We sell to machine builders who make fixtures for machining and assembly. They keep asking for a small pneumatic swing clamp cylinder: the arm swings over the work, pulls straight down, then lifts and swings clear for loading. I want the 25 mm bore, 26 mm stroke, 90 degree left-hand one, so seen from above the arm turns anticlockwise on its way down. Hold the swing within 2 degrees. At least the last 10 mm must be straight down. It should give 150 N or more at 0.5 MPa before seal friction, at a point at least 30 mm from the cylinder's axis. Supply is filtered air at 0.15 to 1.0 MPa, proof 1.5 MPa, and speed goes up to 200 mm/s.

It bolts to a flat plate with four M4 screws on a 30 mm square, put in from above, on a patch no bigger than 45 mm square. Both air ports are M5, on the same side. Keep it under 105 mm tall clamped and 130 mm with the arm up, at any setting, and under 400 g. Workpieces vary, so the contact height must adjust by at least 12 mm, and the user must be able to point the arm any way round with hand tools. It mustn't mark finished faces; the fixture's own stops take the side loads. Expect chips, coolant mist, -20 to 80 °C and a million cycles.

We'd make about 2,000 a year. It's a mid-priced product: cost matters, but a clamp that wears loose costs us the customer. We have the usual saws, lathes, mills, grinders, presses and assembly benches, and suppliers for castings, forgings, mouldings, sheet work, heat treatment, plating, rubber and standard parts.

The designer's answer:

**What the air gives, and what the arm does with it**

The bore is fixed, so the rod decides the clamping force. A 16 mm rod leaves 491 - 201 = 290 mm² of ring area, or 145 N at 0.5 MPa, which misses 150. A 14 mm rod leaves 337 mm²: 168.5 N at 0.5 MPa and 337 N at 1.0. I take 14.

The contact point must be 30 mm out or more. I choose 35, so that the user has some room to place the cylinder. The worst bending is then 337 N × 35 mm = 11.8 N m, and rod, arm seat and guides must all carry it.

**One piston for both motions**

A separate rotary actuator beside the cylinder would need its own air and sequence. Beside a 35 mm barrel, a 45 mm patch leaves it only 10 mm. So one piston does both jobs, and a cam turns it as it lifts.

The cam could be cut in a tail below the piston. That tail must pass its follower for the full 26 mm, so with the same cover and piston the cylinder grows by as much: 85 + 26 = 111 mm, over the 105 allowed. Instead I make the rod hollow and stand a 9 mm cam shaft inside it, on the rear cover. It costs almost no height. It is also why I don't go down to a 12 mm rod: around the 9.3 mm cavity that leaves a wall of only 1.3 mm, against 2.3 now.

I split the stroke into 12 mm straight and 14 mm of swing. Giving the swing only 8 mm, with the same 2 mm blends, would make it turn 15 degrees per millimetre and lean the track 54 degrees from the axis. With 14 mm it turns 90/12 = 7.5 degrees per millimetre between the blends, and at the balls' 5.3 mm radius it leans 35 degrees.

The torque on that helix is the force divided by 0.131 rad/mm: 1.29 N m clamping at 0.5 MPa. At 200 mm/s the arm reaches 26 rad/s within a 2 mm blend, which takes 0.01 s. With the arm reckoned as a solid bar, plus 10 g of bolt and nut at 35 mm, the inertia is about 5.8 × 10⁻⁵ kg m², so it needs about 0.15 N m. That leaves 1.14 N m for friction, which has yet to be worked out.

The case I size for is an arm that is blocked in mid-swing while releasing at 1.0 MPa: 491 / 0.131 = 3.75 N m. In the blends the track is steeper and a stall would load it more, so the instructions say that the arm may meet nothing while it swings.

**Balls, tracks and the thing that holds them**

Three 4 mm balls at 120 degrees share the torque and balance each other sideways. They run in hardened tracks and can turn in their pockets, so wear spreads over the whole ball, where a cross pin would always rub on the same line. The tracks are gothic arches, so each ball bears on a flank and not on the floor. Balls are picked in 0.005 mm grades for at most 0.028 mm of play on a flank, which with the play in the pockets lets the arm turn about 0.7 degrees each way.

The balls sit in pockets of a ball bushing, 17 mm across, pressed into the piston. A threaded retaining block closes the pockets from below. Cam shaft, bushing and block are 42CrMo4, hardened and ground. I estimate 2,900 MPa on the flanks and 3,750 on the block for a stall at 0.5 MPa. At 1.0 MPa the block sees about 4,700 and may be marked.

The cam's torque leaves through a 3 mm cross pin into a slot in the cover. The cover is screwed to a shoulder in the body and locked by a set screw.

**Guiding a rod that is pulled from one side**

A split acetal wear ring guides the piston, and the top wall guides the rod. Their centres are 38.7 mm apart when lowered, but 26.7 mm at the top of the clamping stroke. There each carries 11.8 N m / 26.65 mm = 443 N. On a bearing 14 mm across and 5 mm long that is 6.3 MPa, so I run the chromed rod directly in hard-anodised aluminium, greased between its two seals, and save a bush. After coating, the plays of ring, cover and cam pilot add up to about 0.04 mm a side against 0.05 at the balls, so a new ring takes the side load and the cam does not. Wear of 0.01 mm uses that up, so the ring's wear over a million cycles must be worked out before release.

Piston and rod are one piece of C45. Bending is 56 MPa in the hollow part and about 58 MPa at the tapped spigot, against a yield of 305 for normalised C45. Tripled for the thread's notch, 58 pulses by ±87, against about 260 for fatigue.

**An arm that points anywhere and still comes off**

A key or flats would fix the arm's direction. A taper would allow any angle but can lock, and its wedging would stretch a 16 mm arm with 1.5 mm walls beside the socket. So a 13 mm spigot only centres the arm, and an M6 screw clamps it against the rod's flat end. At 12 N m the screw pulls about 10 kN. The face then stays shut to 20 N m of bending, against 11.8, and grips to about 7 N m, against 3.75; a stall deep in a blend can turn the arm, which must then be aimed again. That is 500 MPa in the screw before torsion is added, so I want class 10.9 or better.

Near the arm's tip an M6 bolt with a lock nut sets the height, and a pressed-in PTFE pad touches the work.

**Body, ports and seals**

The M4 screws sit 21.2 mm from the axis and their heads are 7 mm across, so the barrel can't be much over 35 mm. That leaves 5 mm of wall round the bore. At 2,000 a year I machine the body from 40 mm square aluminium bar: a casting would need tooling, and its bore, threads and seal grooves would be machined anyway.

The upper port breaks into the corner of the bore's roof, where a low collar on the piston keeps a gap open. The lower port feeds a relief between cover and piston. The piston seal passes that port's hole at assembly without touching it, then meets a 30 degree ramp.

Seals, balls, pin, screws, nut and port plugs are bought. There is no wiring. The fixture supplies the control valve, check valve, pressure switch, vent valve, throttles and hoses.

**Putting it together**

O-ring and packing go into the body's top wall. On the bench I press the bushing into the piston, fit its seal and wear ring, and push in the cam shaft until 8 mm are left. A ball goes into each groove, the shaft goes home, and the block closes the pockets. Pin, small O-ring, cover and cam screw follow. This cartridge slides into the body from below and is screwed home and locked. Then come the arm with its bolt, the port plugs and the label. For service the arm and the set screw come off first, and then the same cartridge comes out whole.

**Check against the brief**

- Bore 25 mm, left-hand 90 degrees, stroke 26.2 mm as drawn: met. Swing within 2 degrees: play at both ends adds up to about 1.4, plus up to 0.6 in the pin's slot if the cam screw's grip slips, which is to be worked out; to be tested.
- Straight travel 12 mm (10 needed), force 168.5 N (150), reach 35 mm (30): met.
- Air from 0.15 to 1.0 MPa: to be tested. At the low end the helix gives 0.39 N m before friction; at the high end a stalled release may mark the block, and a stall in the blends can turn the bushing in its seat. Both stay open: the block needs hollowed ball seats and the bushing a locking pin, which aren't in the model yet.
- Proof at 1.5 MPa: to be tested. Hoop stress in the barrel is only 1.5 × 25 / (2 × 5) = 3.8 MPa.
- 200 mm/s: to be tested. There are no cushions, so the piston lands hard on the roof at every release, and on the cover if no work stops the arm. That blow has to be worked out for a million cycles, and bumpers added if the stops can't take it.
- M4 pattern and two M5 ports on one side: met. Patch 40 mm square (45 allowed): met.
- Height with the bolt screwed right up: 92 mm fully lowered, 104 mm when clamping at the top of the straight travel (under 105), 118.2 mm raised (under 130): met.
- Mass: estimated at 355 g; to be weighed.
- Contact height adjusts by 16.4 mm (12 needed): met. Arm aimed any way round with a key and a 16 mm spanner: met by the joint, but over the ports the bolt and nut pass less than 12 mm from the barrel, so the upper port then needs a short elbow fitting.
- No marks on the work: to be tested. PTFE is soft but creeps, and it won't hold work sideways. Its 6.4 mm flat bears up to 10.5 MPa; creep under that at 80 °C must be worked out, and a firmer plastic taken if it flows.
- Chips, coolant, -20 to 80 °C and a million cycles: to be tested, the rod bearing above all, which needs a bush if it wears loose.
- Cost: not costed.

Nothing in the clamp itself holds it shut when the air fails: the work is let go, and a cutter can throw it. So the instructions demand three things of the fixture: a pilot-operated check valve close to the upper port, a pressure switch between the two that stops the machine, and a hand valve, also between them, that vents the trapped air before service. Seals leak, so the check valve only gives the machine time to stop. How long the clamp holds on trapped air is to be tested.

design.py (build123d, millimetres) builds the pieces and their assembly, and ends with product, the parts list, where each made piece names the folder of its shop programs. Its other words: bodies: what moves as one, the first standing still; joins: how the copies of a body hold; joints: a tree, each at 0 in the pose drawn; after: joints that move first; holds_by: the pair that keeps a setting, or hand, or load; loose: taken away before the rest moves; flexible: thin and springy; stops: copies that meet at the end of a range; followers: pushed along until they touch; order: each copy with the way it comes from, and how far; show: about six seconds of the product at work; stands: false if it is held, hung or bolted down; mounted: what a wall, door or bench holds; comes_out: pulls right out; pushed: stays until it is moved on; carries: the load of its use; yearly: how many are made in a year; spec: the ratings, loads, sizes and flows of such a product; drives: what moves each axis; tools: tool points with their payload; tolerances: datums, sizes and fits that matter, by piece.

FILE: design.py
"""Pneumatic swing clamp: 25 mm bore, 26 mm stroke, 90 degrees left-hand swing, drawn lowered."""
import math

from build123d import *


# Cylinder and motion
BORE, ROD_D = 25, 14
CLAMP_STROKE, SWING_STROKE, SWING = 12, 14, 90
STROKE, OVERTRAVEL = CLAMP_STROKE + SWING_STROKE, 0.2  # 26 +1/0: four turned faces at 0.05 each cannot shorten it
RATED_MPA, MOST_MPA, SPEED = 0.5, 1.0, 200
EDGE, LEAD_IN = 0.5, 0.3
SEAL_RAMP = 30  # degrees, wherever a seal is pushed over an edge
PITCH = {4: 0.7, 5: 0.8, 6: 1, 18: 0.75, 28: 1}  # DIN 13; M18 and M28 are fine threads

# Body
BASE, BASE_H, BASE_CORNERS = 40, 23, 54
BARREL_D, BODY_H, BARREL_RIM_R, BARREL_ROOT_R = 35, 65, 1, 0.4  # the root clears the bearing faces of ISO 4762 M4 screws
MOUNT_PITCH, MOUNT_D, MOUNT_EDGE = 30, 4.5, 0.2  # ISO 273 clearance holes for M4
ROOF_Z, ROOF_CHAMFER = 53, 0.5  # the chamfer clears the rod's root radius, so the piston's collar lands flat on the roof
COVER_M, COVER_THREAD_TO, COVER_RUNOUT_TO = 28, 11, 11.6  # three full turns of the cover bear 9 MPa at proof pressure
COVER_SEAT_D, COVER_SEAT_Z = 30.2, 1.2
RELIEF_D, RELIEF_TO = 26.2, 17.2  # wider than the free piston seal, which passes the lower port untouched and is squeezed above it
ROD_RING_Z, ROD_RING_W, ROD_RING_ROOT = 54.2, 2, 16.4  # groove for an O-ring 14 x 1.5
BEARING_L = 5  # the rod's bearing lies in grease between the two seals, and bears 3 MPa at the rated pressure
PACKING_Z, PACKING_W, PACKING_ROOT = ROD_RING_Z + ROD_RING_W + BEARING_L, 3, 18  # groove for a U-cup 14 x 18
WIPER_D = 14.8  # room for the packing's wiper lip; the rod touches no metal outside its seals
# M5 x 0.8 ports for miniature fittings with a 4 mm stud, a DIN 76 undercut and an O-ring 4.5 x 1: squeezed 20%, it fills 72% of the recess
PORT_M, PORT_SPOT_D, PORT_SPOT = 5, 6.6, 0.8
UPPER_PORT, LOWER_PORT = (BARREL_D / 2, 0, 54.5), (BASE / 2, -8, 16)
PORT_TAP, PORT_DRILL, AIRWAY_D, AIRWAY_L = 6, 7.2, 2, 11.5
LOCK_M, LOCK_L, LOCK_Z, LOCK_TURN = 5, 6, 4.5, 20

# Rear cover, heights from its underside
COVER_Z, COVER_FLANGE_D, COVER_NECK_D, COVER_BOSS_D, COVER_PLAY = 0.2, 30, 26.6, 21, 0.06  # anodising takes up 0.035 of the play
COVER_FLANGE_H, COVER_SPIGOT_D = COVER_SEAT_Z - COVER_Z, RELIEF_D - COVER_PLAY
COVER_NECK_TO, COVER_BAND_TO, COVER_RIM_H, COVER_H = 6.3, 10.6, 14.8, 15.8
COVER_RING_Z, COVER_RING_W, COVER_RING_ROOT = 11.9, 2, 23.8  # groove for an O-ring 23.5 x 1.5
COVER_KEY_D, COVER_KEY_PITCH, COVER_KEY_DEPTH = 3, 18, 3.5  # holes for a face pin spanner
CAM_SCREW_M, CAM_SCREW_L, CAM_SCREW_HOLE, CAM_SCREW_HEAD, CAM_SCREW_SUNK = 4, 8, 4.5, 8.96, 0.12  # ISO 10642

# Cam shaft, heights from its foot
CAM_Z, CAM_D, CAM_PLAY, CAM_L = 3.6, 9, 0.03, 46.5
CAM_RING_Z, CAM_RING_W, CAM_RING_ROOT = 2.5, 1.3, 7.5  # groove for an O-ring 7.5 x 1
CAM_TAP, CAM_DRILL = 7.2, 8.3  # tapped three pitches past the screw; the flat floor leaves an airtight wall under the pin
PILOT_FLOOR, PILOT_MOUTH_D, PILOT_MOUTH_Z = CAM_Z - COVER_Z, 9.8, 12.3  # its seat in the cover
PIN_D, PIN_L, PIN_Z, PIN_PRESS, PIN_PLAY = 3, 16, 10.8, 0.01, 0.08  # ISO 2338
PIN_SLOT_L, PIN_SLOT_DEPTH = 18.5, 3.3  # its ends keep the pin from wandering
# The balls are picked from sets graded by 0.005 for at most this play on each flank; with the pockets' it lets the arm turn 0.7 degrees each way
BALLS, BALL_D, BALL_R, BALL_PLAY = 3, 4, 5.3, 0.028
# Gothic-arch tracks: with the play taken up, a ball bears 44 degrees up a flank and 0.4 inside its edge, at 2900 MPa if the swing
# stalls at the rated pressure. From 45 degrees on the flanks are flat, so a deeper track cannot move the contact to the edge
FLANK_R, FLOOR_R, ARCH_ANGLE, FLANK_ANGLE = 2.4, 1.6, 36, 45
GROOVE_FROM, BLEND = 17, 2

# Piston rod, heights from the piston's underside
PISTON_Z = COVER_Z + COVER_H
PISTON_H = ROOF_Z - STROKE - OVERTRAVEL - PISTON_Z
ROD_PLAY, ROD_L, ROD_FULL_TO = 0.1, 58, 52.4  # chrome and anodising take up 0.065 of the play
PISTON_D, COLLAR_D, COLLAR_H, ROD_ROOT_R = 24.5, 20, 0.5, 0.5
# After anodising, the plays of wear ring, cover and pilot add up to 0.04 a side and the balls have 0.05, so the ring takes the side load
WEAR_Z, WEAR_W, WEAR_ROOT, WEAR_PLAY, WEAR_END_PLAY, WEAR_GAP = 2.3, 3.5, 22, 0.06, 0.12, 2
SEAL_Z, SEAL_W, SEAL_ROOT = 6.8, 2.5, 19  # groove for a piston seal 25 x 19
CAVITY_D, CAVITY_L = 9.3, 36
BLOCK_M, BLOCK_RELIEF_Z, BLOCK_RELIEF_W, BLOCK_RELIEF_D = 18, 3.3, 1.3, 18.3
# The screw, at 12 N m (10 kN), clamps the arm flat on the rod's end, and a spigot with play centres it. The face stays shut
# to 20 N m (clamping at 1 MPa: 12) and grips to 7 N m (a stalled swing: 3.7); with the screw eased nothing wedges
SPIGOT_D, SPIGOT_PLAY = 13, 0.06
ARM_SCREW_M, ARM_SCREW_L, ROD_TAP, ROD_DRILL = 6, 12, 11, 14  # tapped three pitches past the screw

# Ball bushing and retaining block; the balls' thrust lands on their flat faces 0.7 outside the bore
BUSH_Z, BUSH_D, BUSH_H, BUSH_BORE, BUSH_PRESS = 3.5, 17, 5.6, 9.2, 0.035  # ground to ISO 286 H6/r6: the fit carries the cam's torque
POCKET_D, POCKET_DEPTH, POCKET_CORNER_R = BALL_D + 0.03, BALL_D + 0.1, 0.75
BALL_Z = PISTON_Z + BUSH_Z + POCKET_DEPTH / 2
BLOCK_H, BLOCK_KEY_D, BLOCK_KEY_PITCH, BLOCK_KEY_DEPTH = 3.3, 2, 13, 1.5  # holes for a tubular pin socket that passes over the cam shaft

# Arm, from the rod's axis at its underside
ARM_Z, ARM_SIDE, ARM_L, ARM_TAIL, REACH = 69, 16, 50, 10, 35
ARM_SLOPE_L, ARM_TIP_H, ARM_EDGE_R = 20, 12, 1
ARM_CBORE_D, ARM_CBORE_DEPTH, ARM_CBORE_EDGE, ARM_HOLE = 11, 6.4, 0.2, 6.6  # DIN 974 counterbore for ISO 4762 M6
SOCKET_DEPTH = PISTON_Z + ROD_L - ARM_Z

# Clamping bolt and pad
BOLT_M, BOLT_L, BOLT_OUT, BOLT_RUNOUT, BOLT_POINT = 6, 30, 20, 1.5, 0.7
HEAD_AF, HEAD_H, HEAD_CORNERS, HEAD_FACE_D, HEAD_DOME_H, HEAD_DOME_R = 10, 4.5, 11.2, 7.6, 3.6, 4.5  # ISO 272 hexagon
BOLT_RAISE, BOLT_LOWER = 13, 3.4  # its setting range: the pad stands 13 to 29.5 under the arm
NUT_H, NUT_TURN = 5.2, 20
PAD_D, PAD_H = 7, 1.6
PAD_STEM_D, PAD_STEM_L, PAD_PRESS = 5, 2.8, 0.08  # the stem bottoms, and shares the load with the rim
PAD_BARB_D, PAD_BARB_L, PAD_TIP_D, PAD_GROOVE_D, PAD_GROOVE_W = 5.25, 1.1, 4.8, 5.5, 1.3

# Transport plugs and label
PLUG_FLANGE_D, PLUG_FLANGE_H, PLUG_HOLE_D, PLUG_EDGE_R = 6.3, 0.8, 2.4, 0.3
PLUG_D, PLUG_L, PLUG_FLOOR, PLUG_DRAFT = 4, 3, 1, 1
PLUG_RIBS, PLUG_RIB_R, PLUG_RIB_L, PLUG_RIB_NOSE, PLUG_PRESS = 6, 0.5, 1.6, 1, 0.3
LABEL_W, LABEL_H, LABEL_T, LABEL_R, LABEL_Z = 29, 16, 0.1, 1, 24

UP = (Align.CENTER, Align.CENTER, Align.MIN)
DOWN = (Align.CENTER, Align.CENTER, Align.MAX)


def tap_drill(m):
    return m - PITCH[m]


def drill_point(d):
    """Length of a 118 degree drill's point."""
    return d / 2 / math.tan(math.radians(59))


def ramp(wide_d, narrow_d):
    """Length of a seal's ramp between two diameters."""
    return (wide_d - narrow_d) / 2 / math.tan(math.radians(SEAL_RAMP))


def swing_at(lift):
    """The cam's law: straight, then a helix that is blended in and out by parabolas."""
    s, rate = min(max(lift - CLAMP_STROKE, 0), SWING_STROKE), SWING / (SWING_STROKE - BLEND)
    if s < BLEND:
        return -rate * s ** 2 / (2 * BLEND)
    if s > SWING_STROKE - BLEND:
        return -SWING + rate * (SWING_STROKE - s) ** 2 / (2 * BLEND)
    return -rate * (s - BLEND / 2)


def groove_point(lift):
    """The first groove's centre line on the cam shaft, where the ball is at that lift."""
    angle = math.radians(swing_at(lift))
    return BALL_R * math.cos(angle), BALL_R * math.sin(angle), BALL_Z - CAM_Z + lift


def groove_plane(lift):
    """Square to that centre line, with X pointing away from the shaft's axis."""
    centre, along = Vector(groove_point(lift)), Vector(0, 0, 1)
    if CLAMP_STROKE < lift < STROKE:
        along = Vector(groove_point(lift + 1e-6)) - Vector(groove_point(lift - 1e-6))
    return Plane(centre, x_dir=(centre.X, centre.Y, 0), z_dir=along.normalized())


FLANK_CENTRE = Vector(FLANK_R - BALL_D / 2 - BALL_PLAY, 0).rotate(Axis.Z, -ARCH_ANGLE)
FLOOR_ANGLE = math.degrees(math.asin(-FLANK_CENTRE.Y / (FLANK_R - FLOOR_R)))  # where the floor's arc runs into the flank's


def flank_point(angle, flat=0, off=0):
    """In that plane: so many degrees up a flank's arc, so far on along its tangent, and so far off its face."""
    return FLANK_CENTRE + Vector(off - FLANK_R, flat).rotate(Axis.Z, -angle)


def half_section(*points):
    """A sketch of (radius, height) corners, to revolve about Z."""
    with BuildSketch(Plane.XZ) as sketch:
        Polygon(*points, align=None)
    return sketch.sketch


def ring_section(inner_d, outer_d, z, width):
    return half_section((inner_d / 2, z), (outer_d / 2, z), (outer_d / 2, z + width), (inner_d / 2, z + width))


def drilling(d, depth, thread=0, thread_depth=0, mouth=0, flat=False):
    """The room of a blind hole along -Z, with its point, its thread and the chamfer at its mouth."""
    with BuildPart() as hole:
        revolve(half_section((0, 0), (0, -depth - (0 if flat else drill_point(d))), (d / 2, -depth), (d / 2, 0)))
        if thread:
            Cylinder(thread / 2, thread_depth, align=DOWN)
        if mouth:
            Cone(max(d, thread) / 2, max(d, thread) / 2 + mouth, mouth, align=DOWN)
    return hole.part


def on_port_side(at, sunk=0):
    return Location((at[0] - sunk, at[1], at[2]), (0, 90, 0))


def from_below(x=0, y=0, z=0):
    return Location((x, y, z), (180, 0, 0))


def make_body():
    minor_r = tap_drill(COVER_M) / 2
    relief_from, bore_from = COVER_RUNOUT_TO + ramp(2 * minor_r, RELIEF_D), RELIEF_TO + ramp(RELIEF_D, BORE)
    port_hole, airway = drilling(tap_drill(PORT_M), PORT_DRILL, PORT_M, PORT_TAP), drilling(AIRWAY_D, AIRWAY_L)
    with BuildPart() as body:
        # Square base with turned corners
        with BuildSketch():
            Rectangle(BASE, BASE)
            Circle(BASE_CORNERS / 2, mode=Mode.INTERSECT)
        extrude(amount=BASE_H)
        chamfer(body.edges().group_by(Axis.Z)[-1], EDGE)
        chamfer(body.edges().group_by(Axis.Z)[0], MOUNT_EDGE)
        # Barrel
        Cylinder(BARREL_D / 2, BODY_H, align=UP)
        rims = body.edges().filter_by(GeomType.CIRCLE).filter_by(lambda e: math.isclose(e.radius, BARREL_D / 2)).sort_by(Axis.Z)
        fillet(rims[0], BARREL_ROOT_R)
        fillet(body.edges().group_by(Axis.Z)[-1], BARREL_RIM_R)
        # Cover seat and thread, relief with a ramp at each end, cylinder bore, rod bearing, room for the wiper
        revolve(half_section(
            (0, 0), (COVER_SEAT_D / 2 + LEAD_IN, 0), (COVER_SEAT_D / 2, LEAD_IN), (COVER_SEAT_D / 2, COVER_SEAT_Z),
            (COVER_M / 2, COVER_SEAT_Z), (COVER_M / 2, COVER_THREAD_TO), (minor_r, COVER_THREAD_TO), (minor_r, COVER_RUNOUT_TO),
            (RELIEF_D / 2, relief_from), (RELIEF_D / 2, RELIEF_TO), (BORE / 2, bore_from), (BORE / 2, ROOF_Z),
            (ROD_D / 2 + ROOF_CHAMFER, ROOF_Z), (ROD_D / 2, ROOF_Z + ROOF_CHAMFER), (ROD_D / 2, PACKING_Z),
            (WIPER_D / 2, PACKING_Z), (WIPER_D / 2, BODY_H), (0, BODY_H)), mode=Mode.SUBTRACT)
        revolve(ring_section(0, ROD_RING_ROOT, ROD_RING_Z, ROD_RING_W), mode=Mode.SUBTRACT)
        revolve(ring_section(0, PACKING_ROOT, PACKING_Z, PACKING_W), mode=Mode.SUBTRACT)
        # Mounting holes
        with Locations((0, 0, BASE_H)), GridLocations(MOUNT_PITCH, MOUNT_PITCH, 2, 2):
            CounterSinkHole(MOUNT_D / 2, MOUNT_D / 2 + MOUNT_EDGE, counter_sink_angle=118)
        # Air ports, recessed for the fittings' O-rings
        with Locations(on_port_side(UPPER_PORT), on_port_side(LOWER_PORT)):
            Cylinder(PORT_SPOT_D / 2, 2 * PORT_SPOT, mode=Mode.SUBTRACT)
            add(port_hole, mode=Mode.SUBTRACT)
        add(on_port_side(LOWER_PORT) * airway, mode=Mode.SUBTRACT)
        # Thread of the set screw that locks the cover
        with Locations(on_port_side((BASE / 2, 0, LOCK_Z))):
            CounterSinkHole(LOCK_M / 2, LOCK_M / 2 + EDGE, depth=BASE / 4, counter_sink_angle=90)
    return body.part


def make_rear_cover():
    flange, neck, crest, spigot = COVER_FLANGE_D / 2, COVER_NECK_D / 2, COVER_M / 2, COVER_SPIGOT_D / 2
    key_hole = drilling(COVER_KEY_D, COVER_KEY_DEPTH)
    with BuildPart() as cover:
        # Flange, neck for the set screw, thread, sealed spigot, and the boss that stops the piston
        revolve(half_section(
            (0, 0), (flange - LEAD_IN, 0), (flange, LEAD_IN), (flange, COVER_FLANGE_H), (neck, COVER_FLANGE_H), (neck, COVER_NECK_TO),
            (crest, COVER_NECK_TO + crest - neck), (crest, COVER_BAND_TO - crest + neck), (neck, COVER_BAND_TO), (spigot, COVER_BAND_TO),
            (spigot, COVER_RIM_H - LEAD_IN), (spigot - LEAD_IN, COVER_RIM_H), (COVER_BOSS_D / 2, COVER_RIM_H),
            (COVER_BOSS_D / 2, COVER_H), (0, COVER_H)))
        revolve(ring_section(COVER_RING_ROOT, RELIEF_D, COVER_RING_Z, COVER_RING_W), mode=Mode.SUBTRACT)
        # Pilot for the cam shaft; its wider mouth lets the O-ring pass the slot untouched
        revolve(half_section(
            (0, PILOT_FLOOR), (CAM_D / 2, PILOT_FLOOR), (CAM_D / 2, PILOT_MOUTH_Z - ramp(PILOT_MOUTH_D, CAM_D)),
            (PILOT_MOUTH_D / 2, PILOT_MOUTH_Z), (PILOT_MOUTH_D / 2, COVER_H), (0, COVER_H)), mode=Mode.SUBTRACT)
        # Slot for the fixing pin; across the boss it lets air under the piston
        with BuildSketch(Plane.XY.offset(COVER_H)):
            SlotOverall(PIN_SLOT_L, PIN_D + PIN_PLAY, rotation=90)
        extrude(amount=-PIN_SLOT_DEPTH, mode=Mode.SUBTRACT)
        with Locations((0, 0, COVER_RIM_H)):
            Box(PIN_D + PIN_PLAY, BORE, COVER_H, align=UP, mode=Mode.SUBTRACT)
        # Cam screw and spanner holes
        with Locations(from_below()):
            CounterSinkHole(CAM_SCREW_HOLE / 2, CAM_SCREW_HEAD / 2 + CAM_SCREW_SUNK, counter_sink_angle=90)
            with GridLocations(COVER_KEY_PITCH, 0, 2, 1):
                add(key_hole, mode=Mode.SUBTRACT)
    return cover.part


def groove_section(lift, half=False):
    """The track's section: a round floor, two arched flanks, and their flat run-outs past the shaft's surface."""
    floor = flank_point(FLOOR_ANGLE, off=FLOOR_R) - Vector(FLOOR_R, 0)
    right = [flank_point(FLOOR_ANGLE), flank_point(ARCH_ANGLE), flank_point(FLANK_ANGLE), flank_point(FLANK_ANGLE, flat=1)]
    left = [Vector(point.X, -point.Y) for point in right]
    with BuildSketch(groove_plane(lift)) as section:
        with BuildLine():
            ThreePointArc(left[0], floor, right[0])
            for flank in (left, right):
                ThreePointArc(*flank[:3])
                Line(*flank[2:])
            Line(left[3], right[3])
        make_face()
        if half:
            Rectangle(2 * BALL_D, BALL_D, align=(Align.CENTER, Align.MIN), mode=Mode.INTERSECT)
    return section.sketch


def cam_groove():
    """One ball track: the swing, a straight way out at the top, the clamping straight, and its round end."""
    sections = [groove_section(CLAMP_STROKE + k / 2) for k in range(2 * SWING_STROKE + 1)]
    end = groove_section(GROOVE_FROM - groove_point(0)[2], half=True)
    with BuildPart() as groove:
        for k in range(0, 2 * SWING_STROKE, 2 * BLEND):
            loft(sections[k:k + 2 * BLEND + 1])
        extrude(sections[-1], amount=BALL_D, dir=(0, 0, 1))
        extrude(sections[0], amount=groove_point(CLAMP_STROKE)[2] - GROOVE_FROM, dir=(0, 0, -1))
        revolve(end, Axis((0, 0, GROOVE_FROM), (-1, 0, 0)), 180)
    return groove.part


def make_cam_shaft():
    groove, screw_hole = cam_groove(), drilling(tap_drill(CAM_SCREW_M), CAM_DRILL, CAM_SCREW_M, CAM_TAP, LEAD_IN, flat=True)
    with BuildPart() as cam:
        Cylinder((CAM_D - CAM_PLAY) / 2, CAM_L, align=UP)
        chamfer(cam.edges().filter_by(GeomType.CIRCLE), EDGE)
        revolve(ring_section(CAM_RING_ROOT, CAM_D, CAM_RING_Z, CAM_RING_W), mode=Mode.SUBTRACT)
        add(from_below() * screw_hole, mode=Mode.SUBTRACT)
        with Locations(Location((0, 0, PIN_Z), (90, 0, 0))):
            Hole((PIN_D - PIN_PRESS) / 2)
        with PolarLocations(0, BALLS):
            add(groove, mode=Mode.SUBTRACT)
    return cam.part


def make_piston_rod():
    piston, rod, spigot, core_d = PISTON_D / 2, (ROD_D - ROD_PLAY) / 2, (SPIGOT_D - SPIGOT_PLAY) / 2, tap_drill(BLOCK_M)
    crown, seat_from = PISTON_H - COLLAR_H, BLOCK_RELIEF_Z + BLOCK_RELIEF_W
    cavity, screw_hole = drilling(CAVITY_D, CAVITY_L), drilling(tap_drill(ARM_SCREW_M), ROD_DRILL, ARM_SCREW_M, ROD_TAP, LEAD_IN)
    with BuildPart() as piston_rod:
        # Piston, stop collar, rod, ramp for the seals, spigot for the arm
        revolve(half_section(
            (0, 0), (piston - EDGE, 0), (piston, EDGE), (piston, crown - LEAD_IN), (piston - LEAD_IN, crown), (COLLAR_D / 2, crown),
            (COLLAR_D / 2, PISTON_H), (rod, PISTON_H), (rod, ROD_FULL_TO), (spigot, ROD_FULL_TO + ramp(2 * rod, 2 * spigot)),
            (spigot, ROD_L - LEAD_IN), (spigot - LEAD_IN, ROD_L), (0, ROD_L)))
        fillet(piston_rod.edges().filter_by(GeomType.CIRCLE).filter_by(lambda e: math.isclose(e.radius, rod)).sort_by(Axis.Z)[0], ROD_ROOT_R)
        revolve(ring_section(WEAR_ROOT, BORE, WEAR_Z, WEAR_W), mode=Mode.SUBTRACT)
        revolve(ring_section(SEAL_ROOT, BORE, SEAL_Z, SEAL_W), mode=Mode.SUBTRACT)
        # Thread of the retaining block, its relief, and the bushing's seat
        revolve(half_section(
            (0, 0), (BLOCK_M / 2 + LEAD_IN, 0), (BLOCK_M / 2, LEAD_IN), (BLOCK_M / 2, BLOCK_RELIEF_Z), (BLOCK_RELIEF_D / 2, BLOCK_RELIEF_Z),
            (BLOCK_RELIEF_D / 2, seat_from), (core_d / 2, seat_from), (BUSH_D / 2, seat_from + EDGE),
            (BUSH_D / 2, BUSH_Z + BUSH_H), (0, BUSH_Z + BUSH_H)), mode=Mode.SUBTRACT)
        # The cavity for the cam shaft is part of the release chamber, and breathes through the bushing
        add(from_below() * cavity, mode=Mode.SUBTRACT)
        add(Pos(0, 0, ROD_L) * screw_hole, mode=Mode.SUBTRACT)
    return piston_rod.part


def make_ball_bushing():
    with BuildPart() as pocket:
        Cylinder(POCKET_D / 2, POCKET_DEPTH, align=UP)
        fillet(pocket.edges().group_by(Axis.Z)[-1], POCKET_CORNER_R)
    with BuildPart() as bushing:
        Cylinder((BUSH_D + BUSH_PRESS) / 2, BUSH_H, align=UP)
        chamfer(bushing.edges().group_by(Axis.Z)[-1], EDGE)
        with Locations((0, 0, BUSH_H)):
            CounterSinkHole(BUSH_BORE / 2, BUSH_BORE / 2 + LEAD_IN, counter_sink_angle=90)
        # The pockets open into the bore by less than a ball's diameter, so the balls are captive
        with PolarLocations(BALL_R, BALLS):
            add(pocket.part, mode=Mode.SUBTRACT)
    return bushing.part


def make_retaining_block():
    key_hole = drilling(BLOCK_KEY_D, BLOCK_KEY_DEPTH)
    with BuildPart() as block:
        Cylinder(BLOCK_M / 2, BLOCK_H, align=UP)
        chamfer(block.edges().filter_by(GeomType.CIRCLE), EDGE)
        with Locations(from_below()):
            CounterSinkHole(BUSH_BORE / 2, BUSH_BORE / 2 + LEAD_IN, counter_sink_angle=90)
            with GridLocations(0, BLOCK_KEY_PITCH, 1, 2):
                add(key_hole, mode=Mode.SUBTRACT)
    return block.part


def make_wear_ring():
    with BuildPart() as ring:
        revolve(ring_section(WEAR_ROOT, BORE - WEAR_PLAY, 0, WEAR_W - WEAR_END_PLAY))
        with Locations((0, BORE / 2, 0)):
            Box(WEAR_GAP, BORE / 2, WEAR_W, align=UP, mode=Mode.SUBTRACT)
    return ring.part


def make_arm():
    tip = ARM_TAIL - ARM_L
    with BuildPart() as arm:
        with BuildSketch(Plane.XZ):
            Polygon((tip, 0), (ARM_TAIL, 0), (ARM_TAIL, ARM_SIDE), (tip + ARM_SLOPE_L, ARM_SIDE), (tip, ARM_TIP_H), align=None)
        extrude(amount=ARM_SIDE / 2, both=True)
        long_edges = arm.edges().filter_by(Axis.Y, reverse=True).filter_by(Axis.Z, reverse=True)
        rounded = arm.part.fillet(ARM_EDGE_R, long_edges)
        chamfer(arm.faces().filter_by(Axis.X).edges(), EDGE)
        add(rounded, mode=Mode.INTERSECT)
        # Socket for the rod's spigot; its floor is the seat
        Cylinder(SPIGOT_D / 2, SOCKET_DEPTH, align=UP, mode=Mode.SUBTRACT)
        Cone(SPIGOT_D / 2 + LEAD_IN, SPIGOT_D / 2, LEAD_IN, align=UP, mode=Mode.SUBTRACT)
        with Locations((0, 0, ARM_SIDE)):
            CounterBoreHole(ARM_HOLE / 2, ARM_CBORE_D / 2, ARM_CBORE_DEPTH)
            Cone(ARM_CBORE_D / 2, ARM_CBORE_D / 2 + ARM_CBORE_EDGE, ARM_CBORE_EDGE, align=DOWN, mode=Mode.SUBTRACT)
        with Locations(from_below(-REACH)):
            CounterSinkHole(BOLT_M / 2, BOLT_M / 2 + LEAD_IN, counter_sink_angle=90)
    return arm.part


def make_clamping_bolt():
    """Head down, with the origin under the shank."""
    with BuildPart() as bolt:
        with BuildSketch(Plane.XZ):
            with BuildLine():
                Polyline((HEAD_CORNERS / 2, HEAD_DOME_H - HEAD_H), (HEAD_CORNERS / 2, -LEAD_IN), (HEAD_CORNERS / 2 - EDGE, 0), (0, 0),
                         (0, -HEAD_H), (HEAD_FACE_D / 2, -HEAD_H))
                RadiusArc((HEAD_CORNERS / 2, HEAD_DOME_H - HEAD_H), (HEAD_FACE_D / 2, -HEAD_H), HEAD_DOME_R)
            make_face()
        revolve()
        with BuildSketch():
            RegularPolygon(HEAD_AF / 2, 6, major_radius=False)
        extrude(amount=-HEAD_H, mode=Mode.INTERSECT)
        Cylinder(BOLT_M / 2, BOLT_L, align=UP)
        chamfer(bolt.edges().group_by(Axis.Z)[-1], BOLT_POINT)
        with Locations((0, 0, -HEAD_H)):
            Cylinder(PAD_STEM_D / 2, PAD_STEM_L, align=UP, mode=Mode.SUBTRACT)
            Cone(PAD_STEM_D / 2 + LEAD_IN, PAD_STEM_D / 2, LEAD_IN, align=UP, mode=Mode.SUBTRACT)
        # Undercut for the pad's barb
        with Locations((0, 0, PAD_STEM_L - HEAD_H)):
            Cylinder(PAD_GROOVE_D / 2, PAD_GROOVE_W, align=DOWN, mode=Mode.SUBTRACT)
    return bolt.part


def make_pad():
    with BuildPart() as pad:
        Cylinder(PAD_D / 2, PAD_H, align=DOWN)
        Cylinder((PAD_STEM_D + PAD_PRESS) / 2, PAD_STEM_L - PAD_BARB_L, align=UP)
        with Locations((0, 0, PAD_STEM_L)):
            Cone(PAD_BARB_D / 2, PAD_TIP_D / 2, PAD_BARB_L, align=DOWN)
        fillet(pad.edges().group_by(Axis.Z)[0], LEAD_IN)
    return pad.part


def make_label():
    """As it lies on the barrel, about the barrel's axis."""
    chord = (BARREL_D + LABEL_T) * math.sin(LABEL_W / BARREL_D)
    with BuildPart() as label:
        revolve(ring_section(BARREL_D, BARREL_D + 2 * LABEL_T, 0, LABEL_H))
        with BuildSketch(Plane.YZ):
            RectangleRounded(chord, LABEL_H, LABEL_R, align=(Align.CENTER, Align.MIN))
        extrude(amount=BARREL_D, mode=Mode.INTERSECT)
    return label.part


# Bought parts; seals are drawn free, so they reach into what squeezes them
def make_o_ring(bore, cord):
    with BuildPart() as ring:
        Torus((bore + cord) / 2, cord / 2)
    return ring.part


def make_rod_packing(height=2.6, flare=0.25, lip=0.6, wiper=0.3):
    """U-cup, lips down, with a wiper lip on its heel; the origin lies on the heel."""
    inner, outer = ROD_D / 2, PACKING_ROOT / 2
    with BuildPart() as packing:
        revolve(half_section(
            (inner, 0), (inner, -height / 2), (inner - flare, -height), (inner - flare + lip, -height), (inner + lip, -height / 2),
            (outer - lip, -height / 2), (outer + flare - lip, -height), (outer + flare, -height), (outer, -height / 2), (outer, 0),
            (WIPER_D / 2, 0), (inner - flare + wiper, lip), (inner - flare, lip)))
    return packing.part


def make_piston_seal(width=2, squeeze=0.45):
    with BuildPart() as seal:
        with BuildSketch(Plane.XZ), Locations(((SEAL_ROOT + BORE) / 4 + squeeze / 2, 0)):
            SlotOverall((BORE - SEAL_ROOT) / 2 + squeeze, width)
        revolve()
    return seal.part


def make_port_plug():
    """The origin lies under the flange. The shank passes the thread's crests, and its soft ribs catch on them."""
    draft, hollow = math.tan(math.radians(PLUG_DRAFT)), PLUG_FLANGE_H + PLUG_L - PLUG_FLOOR
    with BuildPart() as plug:
        Cone(PLUG_FLANGE_D / 2, PLUG_FLANGE_D / 2 - PLUG_FLANGE_H * draft, PLUG_FLANGE_H, align=UP)
        Cone(PLUG_D / 2 - PLUG_L * draft, PLUG_D / 2, PLUG_L, align=DOWN)
        chamfer(plug.edges().group_by(Axis.Z)[0], LEAD_IN)
        with PolarLocations((tap_drill(PORT_M) + PLUG_PRESS) / 2 - PLUG_RIB_R, PLUG_RIBS, start_angle=30):
            Cone(PLUG_RIB_R - PLUG_RIB_L * draft, PLUG_RIB_R, PLUG_RIB_L, align=DOWN)
            with Locations((0, 0, -PLUG_RIB_L)):
                Cone(PLUG_RIB_R / 10, PLUG_RIB_R - PLUG_RIB_L * draft, PLUG_RIB_NOSE, align=DOWN)
        with Locations((0, 0, PLUG_FLANGE_H)):
            Cone(PLUG_HOLE_D / 2 - hollow * draft, PLUG_HOLE_D / 2, hollow, align=DOWN, mode=Mode.SUBTRACT)
        fillet(plug.edges().group_by(Axis.Z)[-1], PLUG_EDGE_R)
        fillet(plug.faces().filter_by(Plane.XY).sort_by_distance((0, 0, PLUG_FLOOR - PLUG_L))[0].edges(), PLUG_EDGE_R)
    return plug.part


def key_socket(af, depth):
    with BuildPart() as socket:
        with BuildSketch():
            RegularPolygon(af / 2, 6, major_radius=False)
        extrude(amount=-depth)
    return socket.part


def make_arm_screw(head_d=10, head_h=6):
    with BuildPart() as screw:
        Cylinder(head_d / 2, head_h, align=UP)
        Cylinder(ARM_SCREW_M / 2, ARM_SCREW_L, align=DOWN)
        ends = screw.edges().group_by(Axis.Z)
        chamfer(ends[0] + ends[-1], EDGE)
        add(Pos(0, 0, head_h) * key_socket(5, 3.3), mode=Mode.SUBTRACT)
    return screw.part


def make_cam_screw():
    with BuildPart() as screw:
        Cone(CAM_SCREW_M / 2, CAM_SCREW_HEAD / 2, (CAM_SCREW_HEAD - CAM_SCREW_M) / 2, align=DOWN)
        Cylinder(CAM_SCREW_M / 2, CAM_SCREW_L, align=DOWN)
        chamfer(screw.edges().group_by(Axis.Z)[0], 0.4)
        add(key_socket(2.5, 1.8), mode=Mode.SUBTRACT)
    return screw.part


def make_set_screw():
    with BuildPart() as screw:
        Cylinder(LOCK_M / 2, LOCK_L, align=DOWN)
        chamfer(screw.edges().group_by(Axis.Z)[0], 0.6)
        chamfer(screw.edges().group_by(Axis.Z)[-1], LEAD_IN)
        add(key_socket(2.5, 2.3), mode=Mode.SUBTRACT)
    return screw.part


def make_lock_nut(bevel=0.6):
    with BuildPart() as nut:
        revolve(half_section((BOLT_M / 2, 0), (HEAD_AF / 2 - 0.1, 0), (HEAD_AF / 2 + 1, bevel), (HEAD_AF / 2 + 1, NUT_H - bevel),
                             (HEAD_AF / 2 - 0.1, NUT_H), (BOLT_M / 2, NUT_H)))
        with BuildSketch():
            RegularPolygon(HEAD_AF / 2, 6, major_radius=False)
        extrude(amount=NUT_H, mode=Mode.INTERSECT)
    return nut.part


def make_fixing_pin():
    with BuildPart() as pin:
        Cylinder(PIN_D / 2, PIN_L, align=UP)
        chamfer(pin.edges().filter_by(GeomType.CIRCLE), PIN_D / 10)
    return pin.part


def make_ball():
    with BuildPart() as ball:
        Sphere(BALL_D / 2)
    return ball.part


if __name__ == "__main__":
    ball, plug = make_ball(), make_port_plug()
    assembly = Compound(children=[
        Location((0, 0, 0)) * make_body(),  # Body-1
        Location((0, 0, ROD_RING_Z + ROD_RING_W / 2)) * make_o_ring(14, 1.5),  # Rod O-ring-1
        Location((0, 0, PACKING_Z + PACKING_W)) * make_rod_packing(),  # Rod packing-1
        Location((0, 0, COVER_Z)) * make_rear_cover(),  # Rear cover-1
        Location((0, 0, COVER_Z + COVER_RING_Z + COVER_RING_W / 2)) * make_o_ring(23.5, 1.5),  # Cover O-ring-1
        on_port_side((COVER_NECK_D / 2 + LOCK_L, 0, LOCK_Z)) * Rot(0, 0, LOCK_TURN) * make_set_screw(),  # Set screw-1
        Location((0, 0, CAM_Z)) * make_cam_shaft(),  # Cam shaft-1
        Location((0, 0, CAM_Z + CAM_RING_Z + CAM_RING_W / 2)) * make_o_ring(7.5, 1),  # Shaft O-ring-1
        Location((0, PIN_L / 2, CAM_Z + PIN_Z), (90, 0, 0)) * make_fixing_pin(),  # Fixing pin-1
        from_below(z=COVER_Z + CAM_SCREW_SUNK) * make_cam_screw(),  # Cam screw-1
        Location((0, 0, PISTON_Z)) * make_piston_rod(),  # Piston rod-1
        Location((0, 0, PISTON_Z + SEAL_Z + SEAL_W / 2)) * make_piston_seal(),  # Piston seal-1
        Location((0, 0, PISTON_Z + WEAR_Z + WEAR_END_PLAY / 2)) * make_wear_ring(),  # Wear ring-1
        Location((0, 0, PISTON_Z + BUSH_Z)) * make_ball_bushing(),  # Ball bushing-1
        *[Pos(0, 0, BALL_Z) * place * ball for place in PolarLocations(BALL_R, BALLS)],  # Ball
        Location((0, 0, PISTON_Z + BUSH_Z - BLOCK_H)) * make_retaining_block(),  # Retaining block-1
        Location((0, 0, ARM_Z)) * make_arm(),  # Arm-1
        Location((0, 0, ARM_Z + ARM_SIDE - ARM_CBORE_DEPTH)) * make_arm_screw(),  # Arm screw-1
        Location((-REACH, 0, ARM_Z - BOLT_OUT)) * make_clamping_bolt(),  # Clamping bolt-1
        Location((-REACH, 0, ARM_Z - NUT_H), (0, 0, NUT_TURN)) * make_lock_nut(),  # Lock nut-1
        Location((-REACH, 0, ARM_Z - BOLT_OUT - HEAD_H)) * make_pad(),  # Pad-1
        *[on_port_side(port, PORT_SPOT) * plug for port in (UPPER_PORT, LOWER_PORT)],  # Port plug
        Location((0, 0, LABEL_Z)) * make_label(),  # Label-1
    ])


def thread(male, m, z0, z1, x=0):
    return {"male": male, "d": m, "pitch": PITCH[m], "from": [x, 0, z0], "to": [x, 0, z1]}


def feed_ball(k, drawn_out=8):
    """With the cam shaft drawn out until its grooves show, a ball is laid in its groove and pushed up into its pocket."""
    angle, down = math.radians(k * 360 / BALLS), [0, 0, -drawn_out]
    return {"put": [f"Ball-{k + 1}"], "path": [down, [BORE * math.cos(angle), BORE * math.sin(angle), 0]], "aside": {"Cam shaft-1": down}}


def bolt_turn(travel):
    return 360 * travel / PITCH[BOLT_M]


def behind_plug(port):
    return [port[0] - PORT_SPOT - PLUG_L - 1, port[1], port[2]]


RING_AREA = math.pi / 4 * (BORE ** 2 - ROD_D ** 2)  # 337 mm2: 168.5 N at 0.5 MPa
BOLT_AT, PAD_AT = [-REACH, 0, ARM_Z], [-REACH, 0, ARM_Z - BOLT_OUT - HEAD_H - PAD_H]
ABOVE, BELOW, PORT_SIDE = [0, 0, 1], [0, 0, -1], [1, 0, 0]

product = {
    "name": "Pneumatic swing clamp, 25 mm bore, 90 degrees left",
    "yearly": 2000,
    "pieces": {
        "Body": {"folder": "body", "material": "aluminium 6061-T6", "finish": "aluminium",
                 "threads": [thread(False, COVER_M, COVER_SEAT_Z, COVER_THREAD_TO)]},
        "Rear cover": {"folder": "rear_cover", "material": "aluminium 6061-T6", "finish": "aluminium",
                       "threads": [thread(True, COVER_M, COVER_NECK_TO, COVER_BAND_TO)]},
        "Cam shaft": {"folder": "cam_shaft", "material": "alloy steel 42CrMo4", "finish": "steel"},
        "Ball bushing": {"folder": "ball_bushing", "material": "alloy steel 42CrMo4", "finish": "steel"},
        "Retaining block": {"folder": "retaining_block", "material": "alloy steel 42CrMo4", "finish": "blackened steel",
                            "threads": [thread(True, BLOCK_M, 0, BLOCK_H)]},
        "Piston rod": {"folder": "piston_rod", "material": "steel C45", "finish": "chrome",
                       "threads": [thread(False, BLOCK_M, 0, BLOCK_RELIEF_Z)]},
        "Wear ring": {"folder": "wear_ring", "material": "acetal (POM)", "finish": "white plastic", "flexible": True},
        "Arm": {"folder": "arm", "material": "free-cutting steel 11SMnPb30", "finish": "blackened steel",
                "threads": [thread(False, BOLT_M, 0, ARM_TIP_H, -REACH)]},
        "Clamping bolt": {"folder": "clamping_bolt", "material": "free-cutting steel 11SMnPb30", "finish": "nickel",
                          "threads": [thread(True, BOLT_M, BOLT_RUNOUT, BOLT_L)]},
        "Pad": {"folder": "pad", "material": "PTFE", "finish": "white plastic"},
        "Label": {"folder": "label", "material": "PET", "finish": "white plastic"},
        "Arm screw": {"bought": f"ISO4762 M{ARM_SCREW_M}x{ARM_SCREW_L}", "finish": "blackened steel"},
        "Cam screw": {"bought": f"ISO10642 M{CAM_SCREW_M}x{CAM_SCREW_L}", "finish": "blackened steel"},
        "Set screw": {"bought": f"ISO4026 M{LOCK_M}x{LOCK_L}", "finish": "zinc steel"},
        "Lock nut": {"bought": f"ISO4032 M{BOLT_M}", "finish": "nickel"},
        "Fixing pin": {"bought": f"ISO2338 {PIN_D}x{PIN_L}"},
        "Ball": {"bought": f"BALL {BALL_D}"},
        "Rod O-ring": {"bought": "ORING 14x1.5", "material": "rubber NBR"},
        "Cover O-ring": {"bought": "ORING 23.5x1.5", "material": "rubber NBR"},
        "Shaft O-ring": {"bought": "ORING 7.5x1", "material": "rubber NBR"},
        "Port plug": {"bought": "push-in protective plug for M5 ports", "material": "LDPE", "finish": "#5b93e6 plastic", "grams": 0.05},
        "Rod packing": {"bought": "pneumatic U-cup rod seal with wiper lip NBR 14 x 18 x 3.2", "material": "rubber NBR", "finish": "black rubber", "grams": 0.3},
        "Piston seal": {"bought": "pneumatic double-acting piston seal NBR 25 x 19 x 2", "material": "rubber NBR", "finish": "black rubber", "grams": 0.5},
    },
    "bodies": {
        "body": ["Body-1"],
        "piston rings": ["Wear ring-1", "Piston seal-1"],
        "rod": ["Piston rod-1", "Ball bushing-1", "Ball-1", "Ball-2", "Ball-3", "Retaining block-1"],
        "arm": ["Arm-1"],
        "arm screw": ["Arm screw-1"],
        "bolt": ["Clamping bolt-1", "Pad-1"],
        "nut": ["Lock nut-1"],
        "upper plug": ["Port plug-1"],
        "lower plug": ["Port plug-2"],
    },
    "joins": [
        ["Ball bushing-1", "Piston rod-1", "press"], ["Fixing pin-1", "Cam shaft-1", "press"], ["Pad-1", "Clamping bolt-1", "press"],
        ["Label-1", "Body-1", "glue"],
        ["Cam screw-1", "Cam shaft-1", "glue"], ["Retaining block-1", "Piston rod-1", "glue"],  # removable thread locker
    ],
    "joints": [
        {"name": "lift", "type": "slide", "on": "body", "moves": "piston rings", "at": [0, 0, PISTON_Z], "axis": ABOVE, "range": [0, STROKE + OVERTRAVEL]},
        {"name": "swing", "type": "hinge", "on": "piston rings", "moves": "rod", "at": [0, 0, BALL_Z], "axis": ABOVE, "range": [-SWING, 0]},
        # Aimed by hand all round once its screw is eased; the screw clamps it on the rod's end, with the arm held in a 16 mm spanner
        {"name": "arm setting", "type": "hinge", "on": "rod", "moves": "arm", "at": [0, 0, ARM_Z], "axis": ABOVE,
         "after": {"arm screw": 360}, "holds_by": ["Piston rod-1", "Arm-1"]},
        {"name": "arm screw", "type": "screw", "on": "rod", "moves": "arm screw", "at": [0, 0, ARM_Z], "axis": ABOVE, "pitch": PITCH[ARM_SCREW_M],
         "range": [0, 360 * ARM_SCREW_L / PITCH[ARM_SCREW_M]], "comes_out": True},
        # Set by hand to the height of the work, and jammed by the nut; lowered by more than BOLT_LOWER it keeps too little thread to work
        {"name": "bolt setting", "type": "screw", "on": "arm", "moves": "bolt", "at": BOLT_AT, "axis": BELOW, "pitch": PITCH[BOLT_M],
         "range": [bolt_turn(-BOLT_RAISE), bolt_turn(ARM_SIDE)], "after": {"lock nut": bolt_turn(-BOLT_RAISE)},
         "holds_by": ["Lock nut-1", "Arm-1"], "comes_out": True},
        {"name": "lock nut", "type": "screw", "on": "bolt", "moves": "nut", "at": BOLT_AT, "axis": ABOVE, "pitch": PITCH[BOLT_M],
         "range": [bolt_turn(-BOLT_RAISE), bolt_turn(BOLT_LOWER)], "after": {"bolt setting": bolt_turn(BOLT_LOWER)}},
        # The transport plugs stick in the ports' threads, and are pulled out before use
        *[{"name": name, "type": "slide", "on": "body", "moves": name, "at": port, "axis": PORT_SIDE, "range": [0, 2 * PLUG_L], "loose": True}
          for name, port in (("upper plug", UPPER_PORT), ("lower plug", LOWER_PORT))],
    ],
    # The balls run in the cam's grooves: no swing in the lowest 12 mm of lift, 90 degrees in the upper 14
    "followers": [{"joint": "swing", "between": [f"Ball-{k + 1}", "Cam shaft-1"], "pushed": True} for k in range(BALLS)],
    "stops": [
        {"joint": "lift", "at": 0, "between": ["Piston rod-1", "Rear cover-1"]},
        {"joint": "lift", "at": STROKE + OVERTRAVEL, "between": ["Piston rod-1", "Body-1"]},
    ],
    # Air at 0.15 to 1 MPa from the fixture's 5/2 valve, once the transport plugs are pulled: the upper port clamps, the lower releases
    "drives": [{"joint": "lift", "by": ["Body-1", "Piston seal-1"], "rated": round(RATED_MPA * RING_AREA, 1),
                "peak": round(MOST_MPA * RING_AREA), "speed": SPEED, "brake": False}],
    "tools": [{"on": "Pad-1", "at": PAD_AT, "payload_kg": 17}],  # the theoretical clamping force at 0.5 MPa, pressed at rest and never lifted
    "order": [
        {"put": ["Body-1"]},
        {"put": ["Rod O-ring-1"], "from": ABOVE, "travel": 15},
        {"put": ["Rod packing-1"], "from": ABOVE, "travel": 15},
        {"group": "cover", "steps": [
            {"put": ["Rear cover-1"]},
            {"put": ["Cover O-ring-1"], "from": ABOVE, "travel": 10}]},
        {"group": "cartridge", "steps": [
            {"put": ["Piston rod-1"]},
            {"put": ["Ball bushing-1"], "from": BELOW, "travel": 15},
            {"put": ["Piston seal-1"], "from": ABOVE, "travel": 60},
            {"put": ["Wear ring-1"], "from": BELOW, "travel": 15},
            {"put": ["Cam shaft-1"], "from": BELOW, "travel": 40},
            *[feed_ball(k) for k in range(BALLS)],
            {"put": ["Retaining block-1"], "from": BELOW, "travel": 25},
            {"put": ["Fixing pin-1"], "from": [0, 1, 0], "travel": 25},
            {"put": ["Shaft O-ring-1"], "from": BELOW, "travel": 10},
            {"put": ["@cover"], "from": BELOW, "travel": 20},
            {"put": ["Cam screw-1"], "from": BELOW, "travel": 15}]},
        {"put": ["@cartridge"], "from": BELOW, "travel": 85},  # the cover is screwed in over the last 9 mm
        {"put": ["Set screw-1"], "from": PORT_SIDE, "travel": 15},
        {"group": "bolt", "steps": [
            {"put": ["Clamping bolt-1"]},
            {"put": ["Pad-1"], "from": BELOW, "travel": 10},
            {"put": ["Lock nut-1"], "from": ABOVE, "travel": 20}]},
        {"group": "arm set", "steps": [
            {"put": ["Arm-1"]},
            {"put": ["@bolt"], "from": BELOW, "travel": 15}]},
        {"put": ["@arm set"], "from": ABOVE, "travel": 40},
        {"put": ["Arm screw-1"], "from": ABOVE, "travel": 25},
        {"put": ["Port plug-1", "Port plug-2"], "from": PORT_SIDE, "travel": 10},
        {"put": ["Label-1"], "from": PORT_SIDE, "travel": 15},
    ],
    "show": [
        {"move": {"lift": CLAMP_STROKE}, "seconds": 1, "steady": True},  # release, straight up
        {"move": {"lift": STROKE}, "seconds": 2.5, "steady": True},  # swing clear of the work
        {"move": {"lift": CLAMP_STROKE}, "seconds": 2.5, "steady": True},  # swing back over it
        {"move": {"lift": 0}, "seconds": 1, "steady": True},  # clamp, straight down
    ],
    "carries": [{"on": ["Pad-1"], "newtons": round(MOST_MPA * RING_AREA), "way": ABOVE}],
    "tolerances": {
        "Piston rod": {"features": [{"at": [BUSH_D / 2, 0, BUSH_Z + BUSH_H / 2], "size": "H6"}]},
        "Ball bushing": {"features": [{"at": [-(BUSH_D + BUSH_PRESS) / 2, 0, BUSH_H / 2], "size": "h6"}]},
    },
    "stands": False,
    "mounted": ["Body-1"],
    "spec": {
        "size": [ARM_L - ARM_TAIL + BASE / 2, BASE, ARM_Z + ARM_SIDE],
        "grams": 355,
        "mates": [["Body-1", f"holes {MOUNT_PITCH}"], ["Body-1", f"M{PORT_M}"]],
        "loads": [{"in": "Body-1", "bar": 10 * MOST_MPA}],
        "work": [{"drive": "lift", "by": "fluid", "out": "lift", "travel": STROKE}],
        "flows": [
            {"of": "air", "bar": 10 * MOST_MPA, "in": behind_plug(UPPER_PORT), "out": [-(BORE + ROD_D) / 4, 0, ROOF_Z - CLAMP_STROKE]},
            {"of": "air", "bar": 10 * MOST_MPA, "in": behind_plug(LOWER_PORT), "out": [0, (PIN_L + PIN_SLOT_L) / 4, CAM_Z + PIN_Z]},
        ],
    },
}
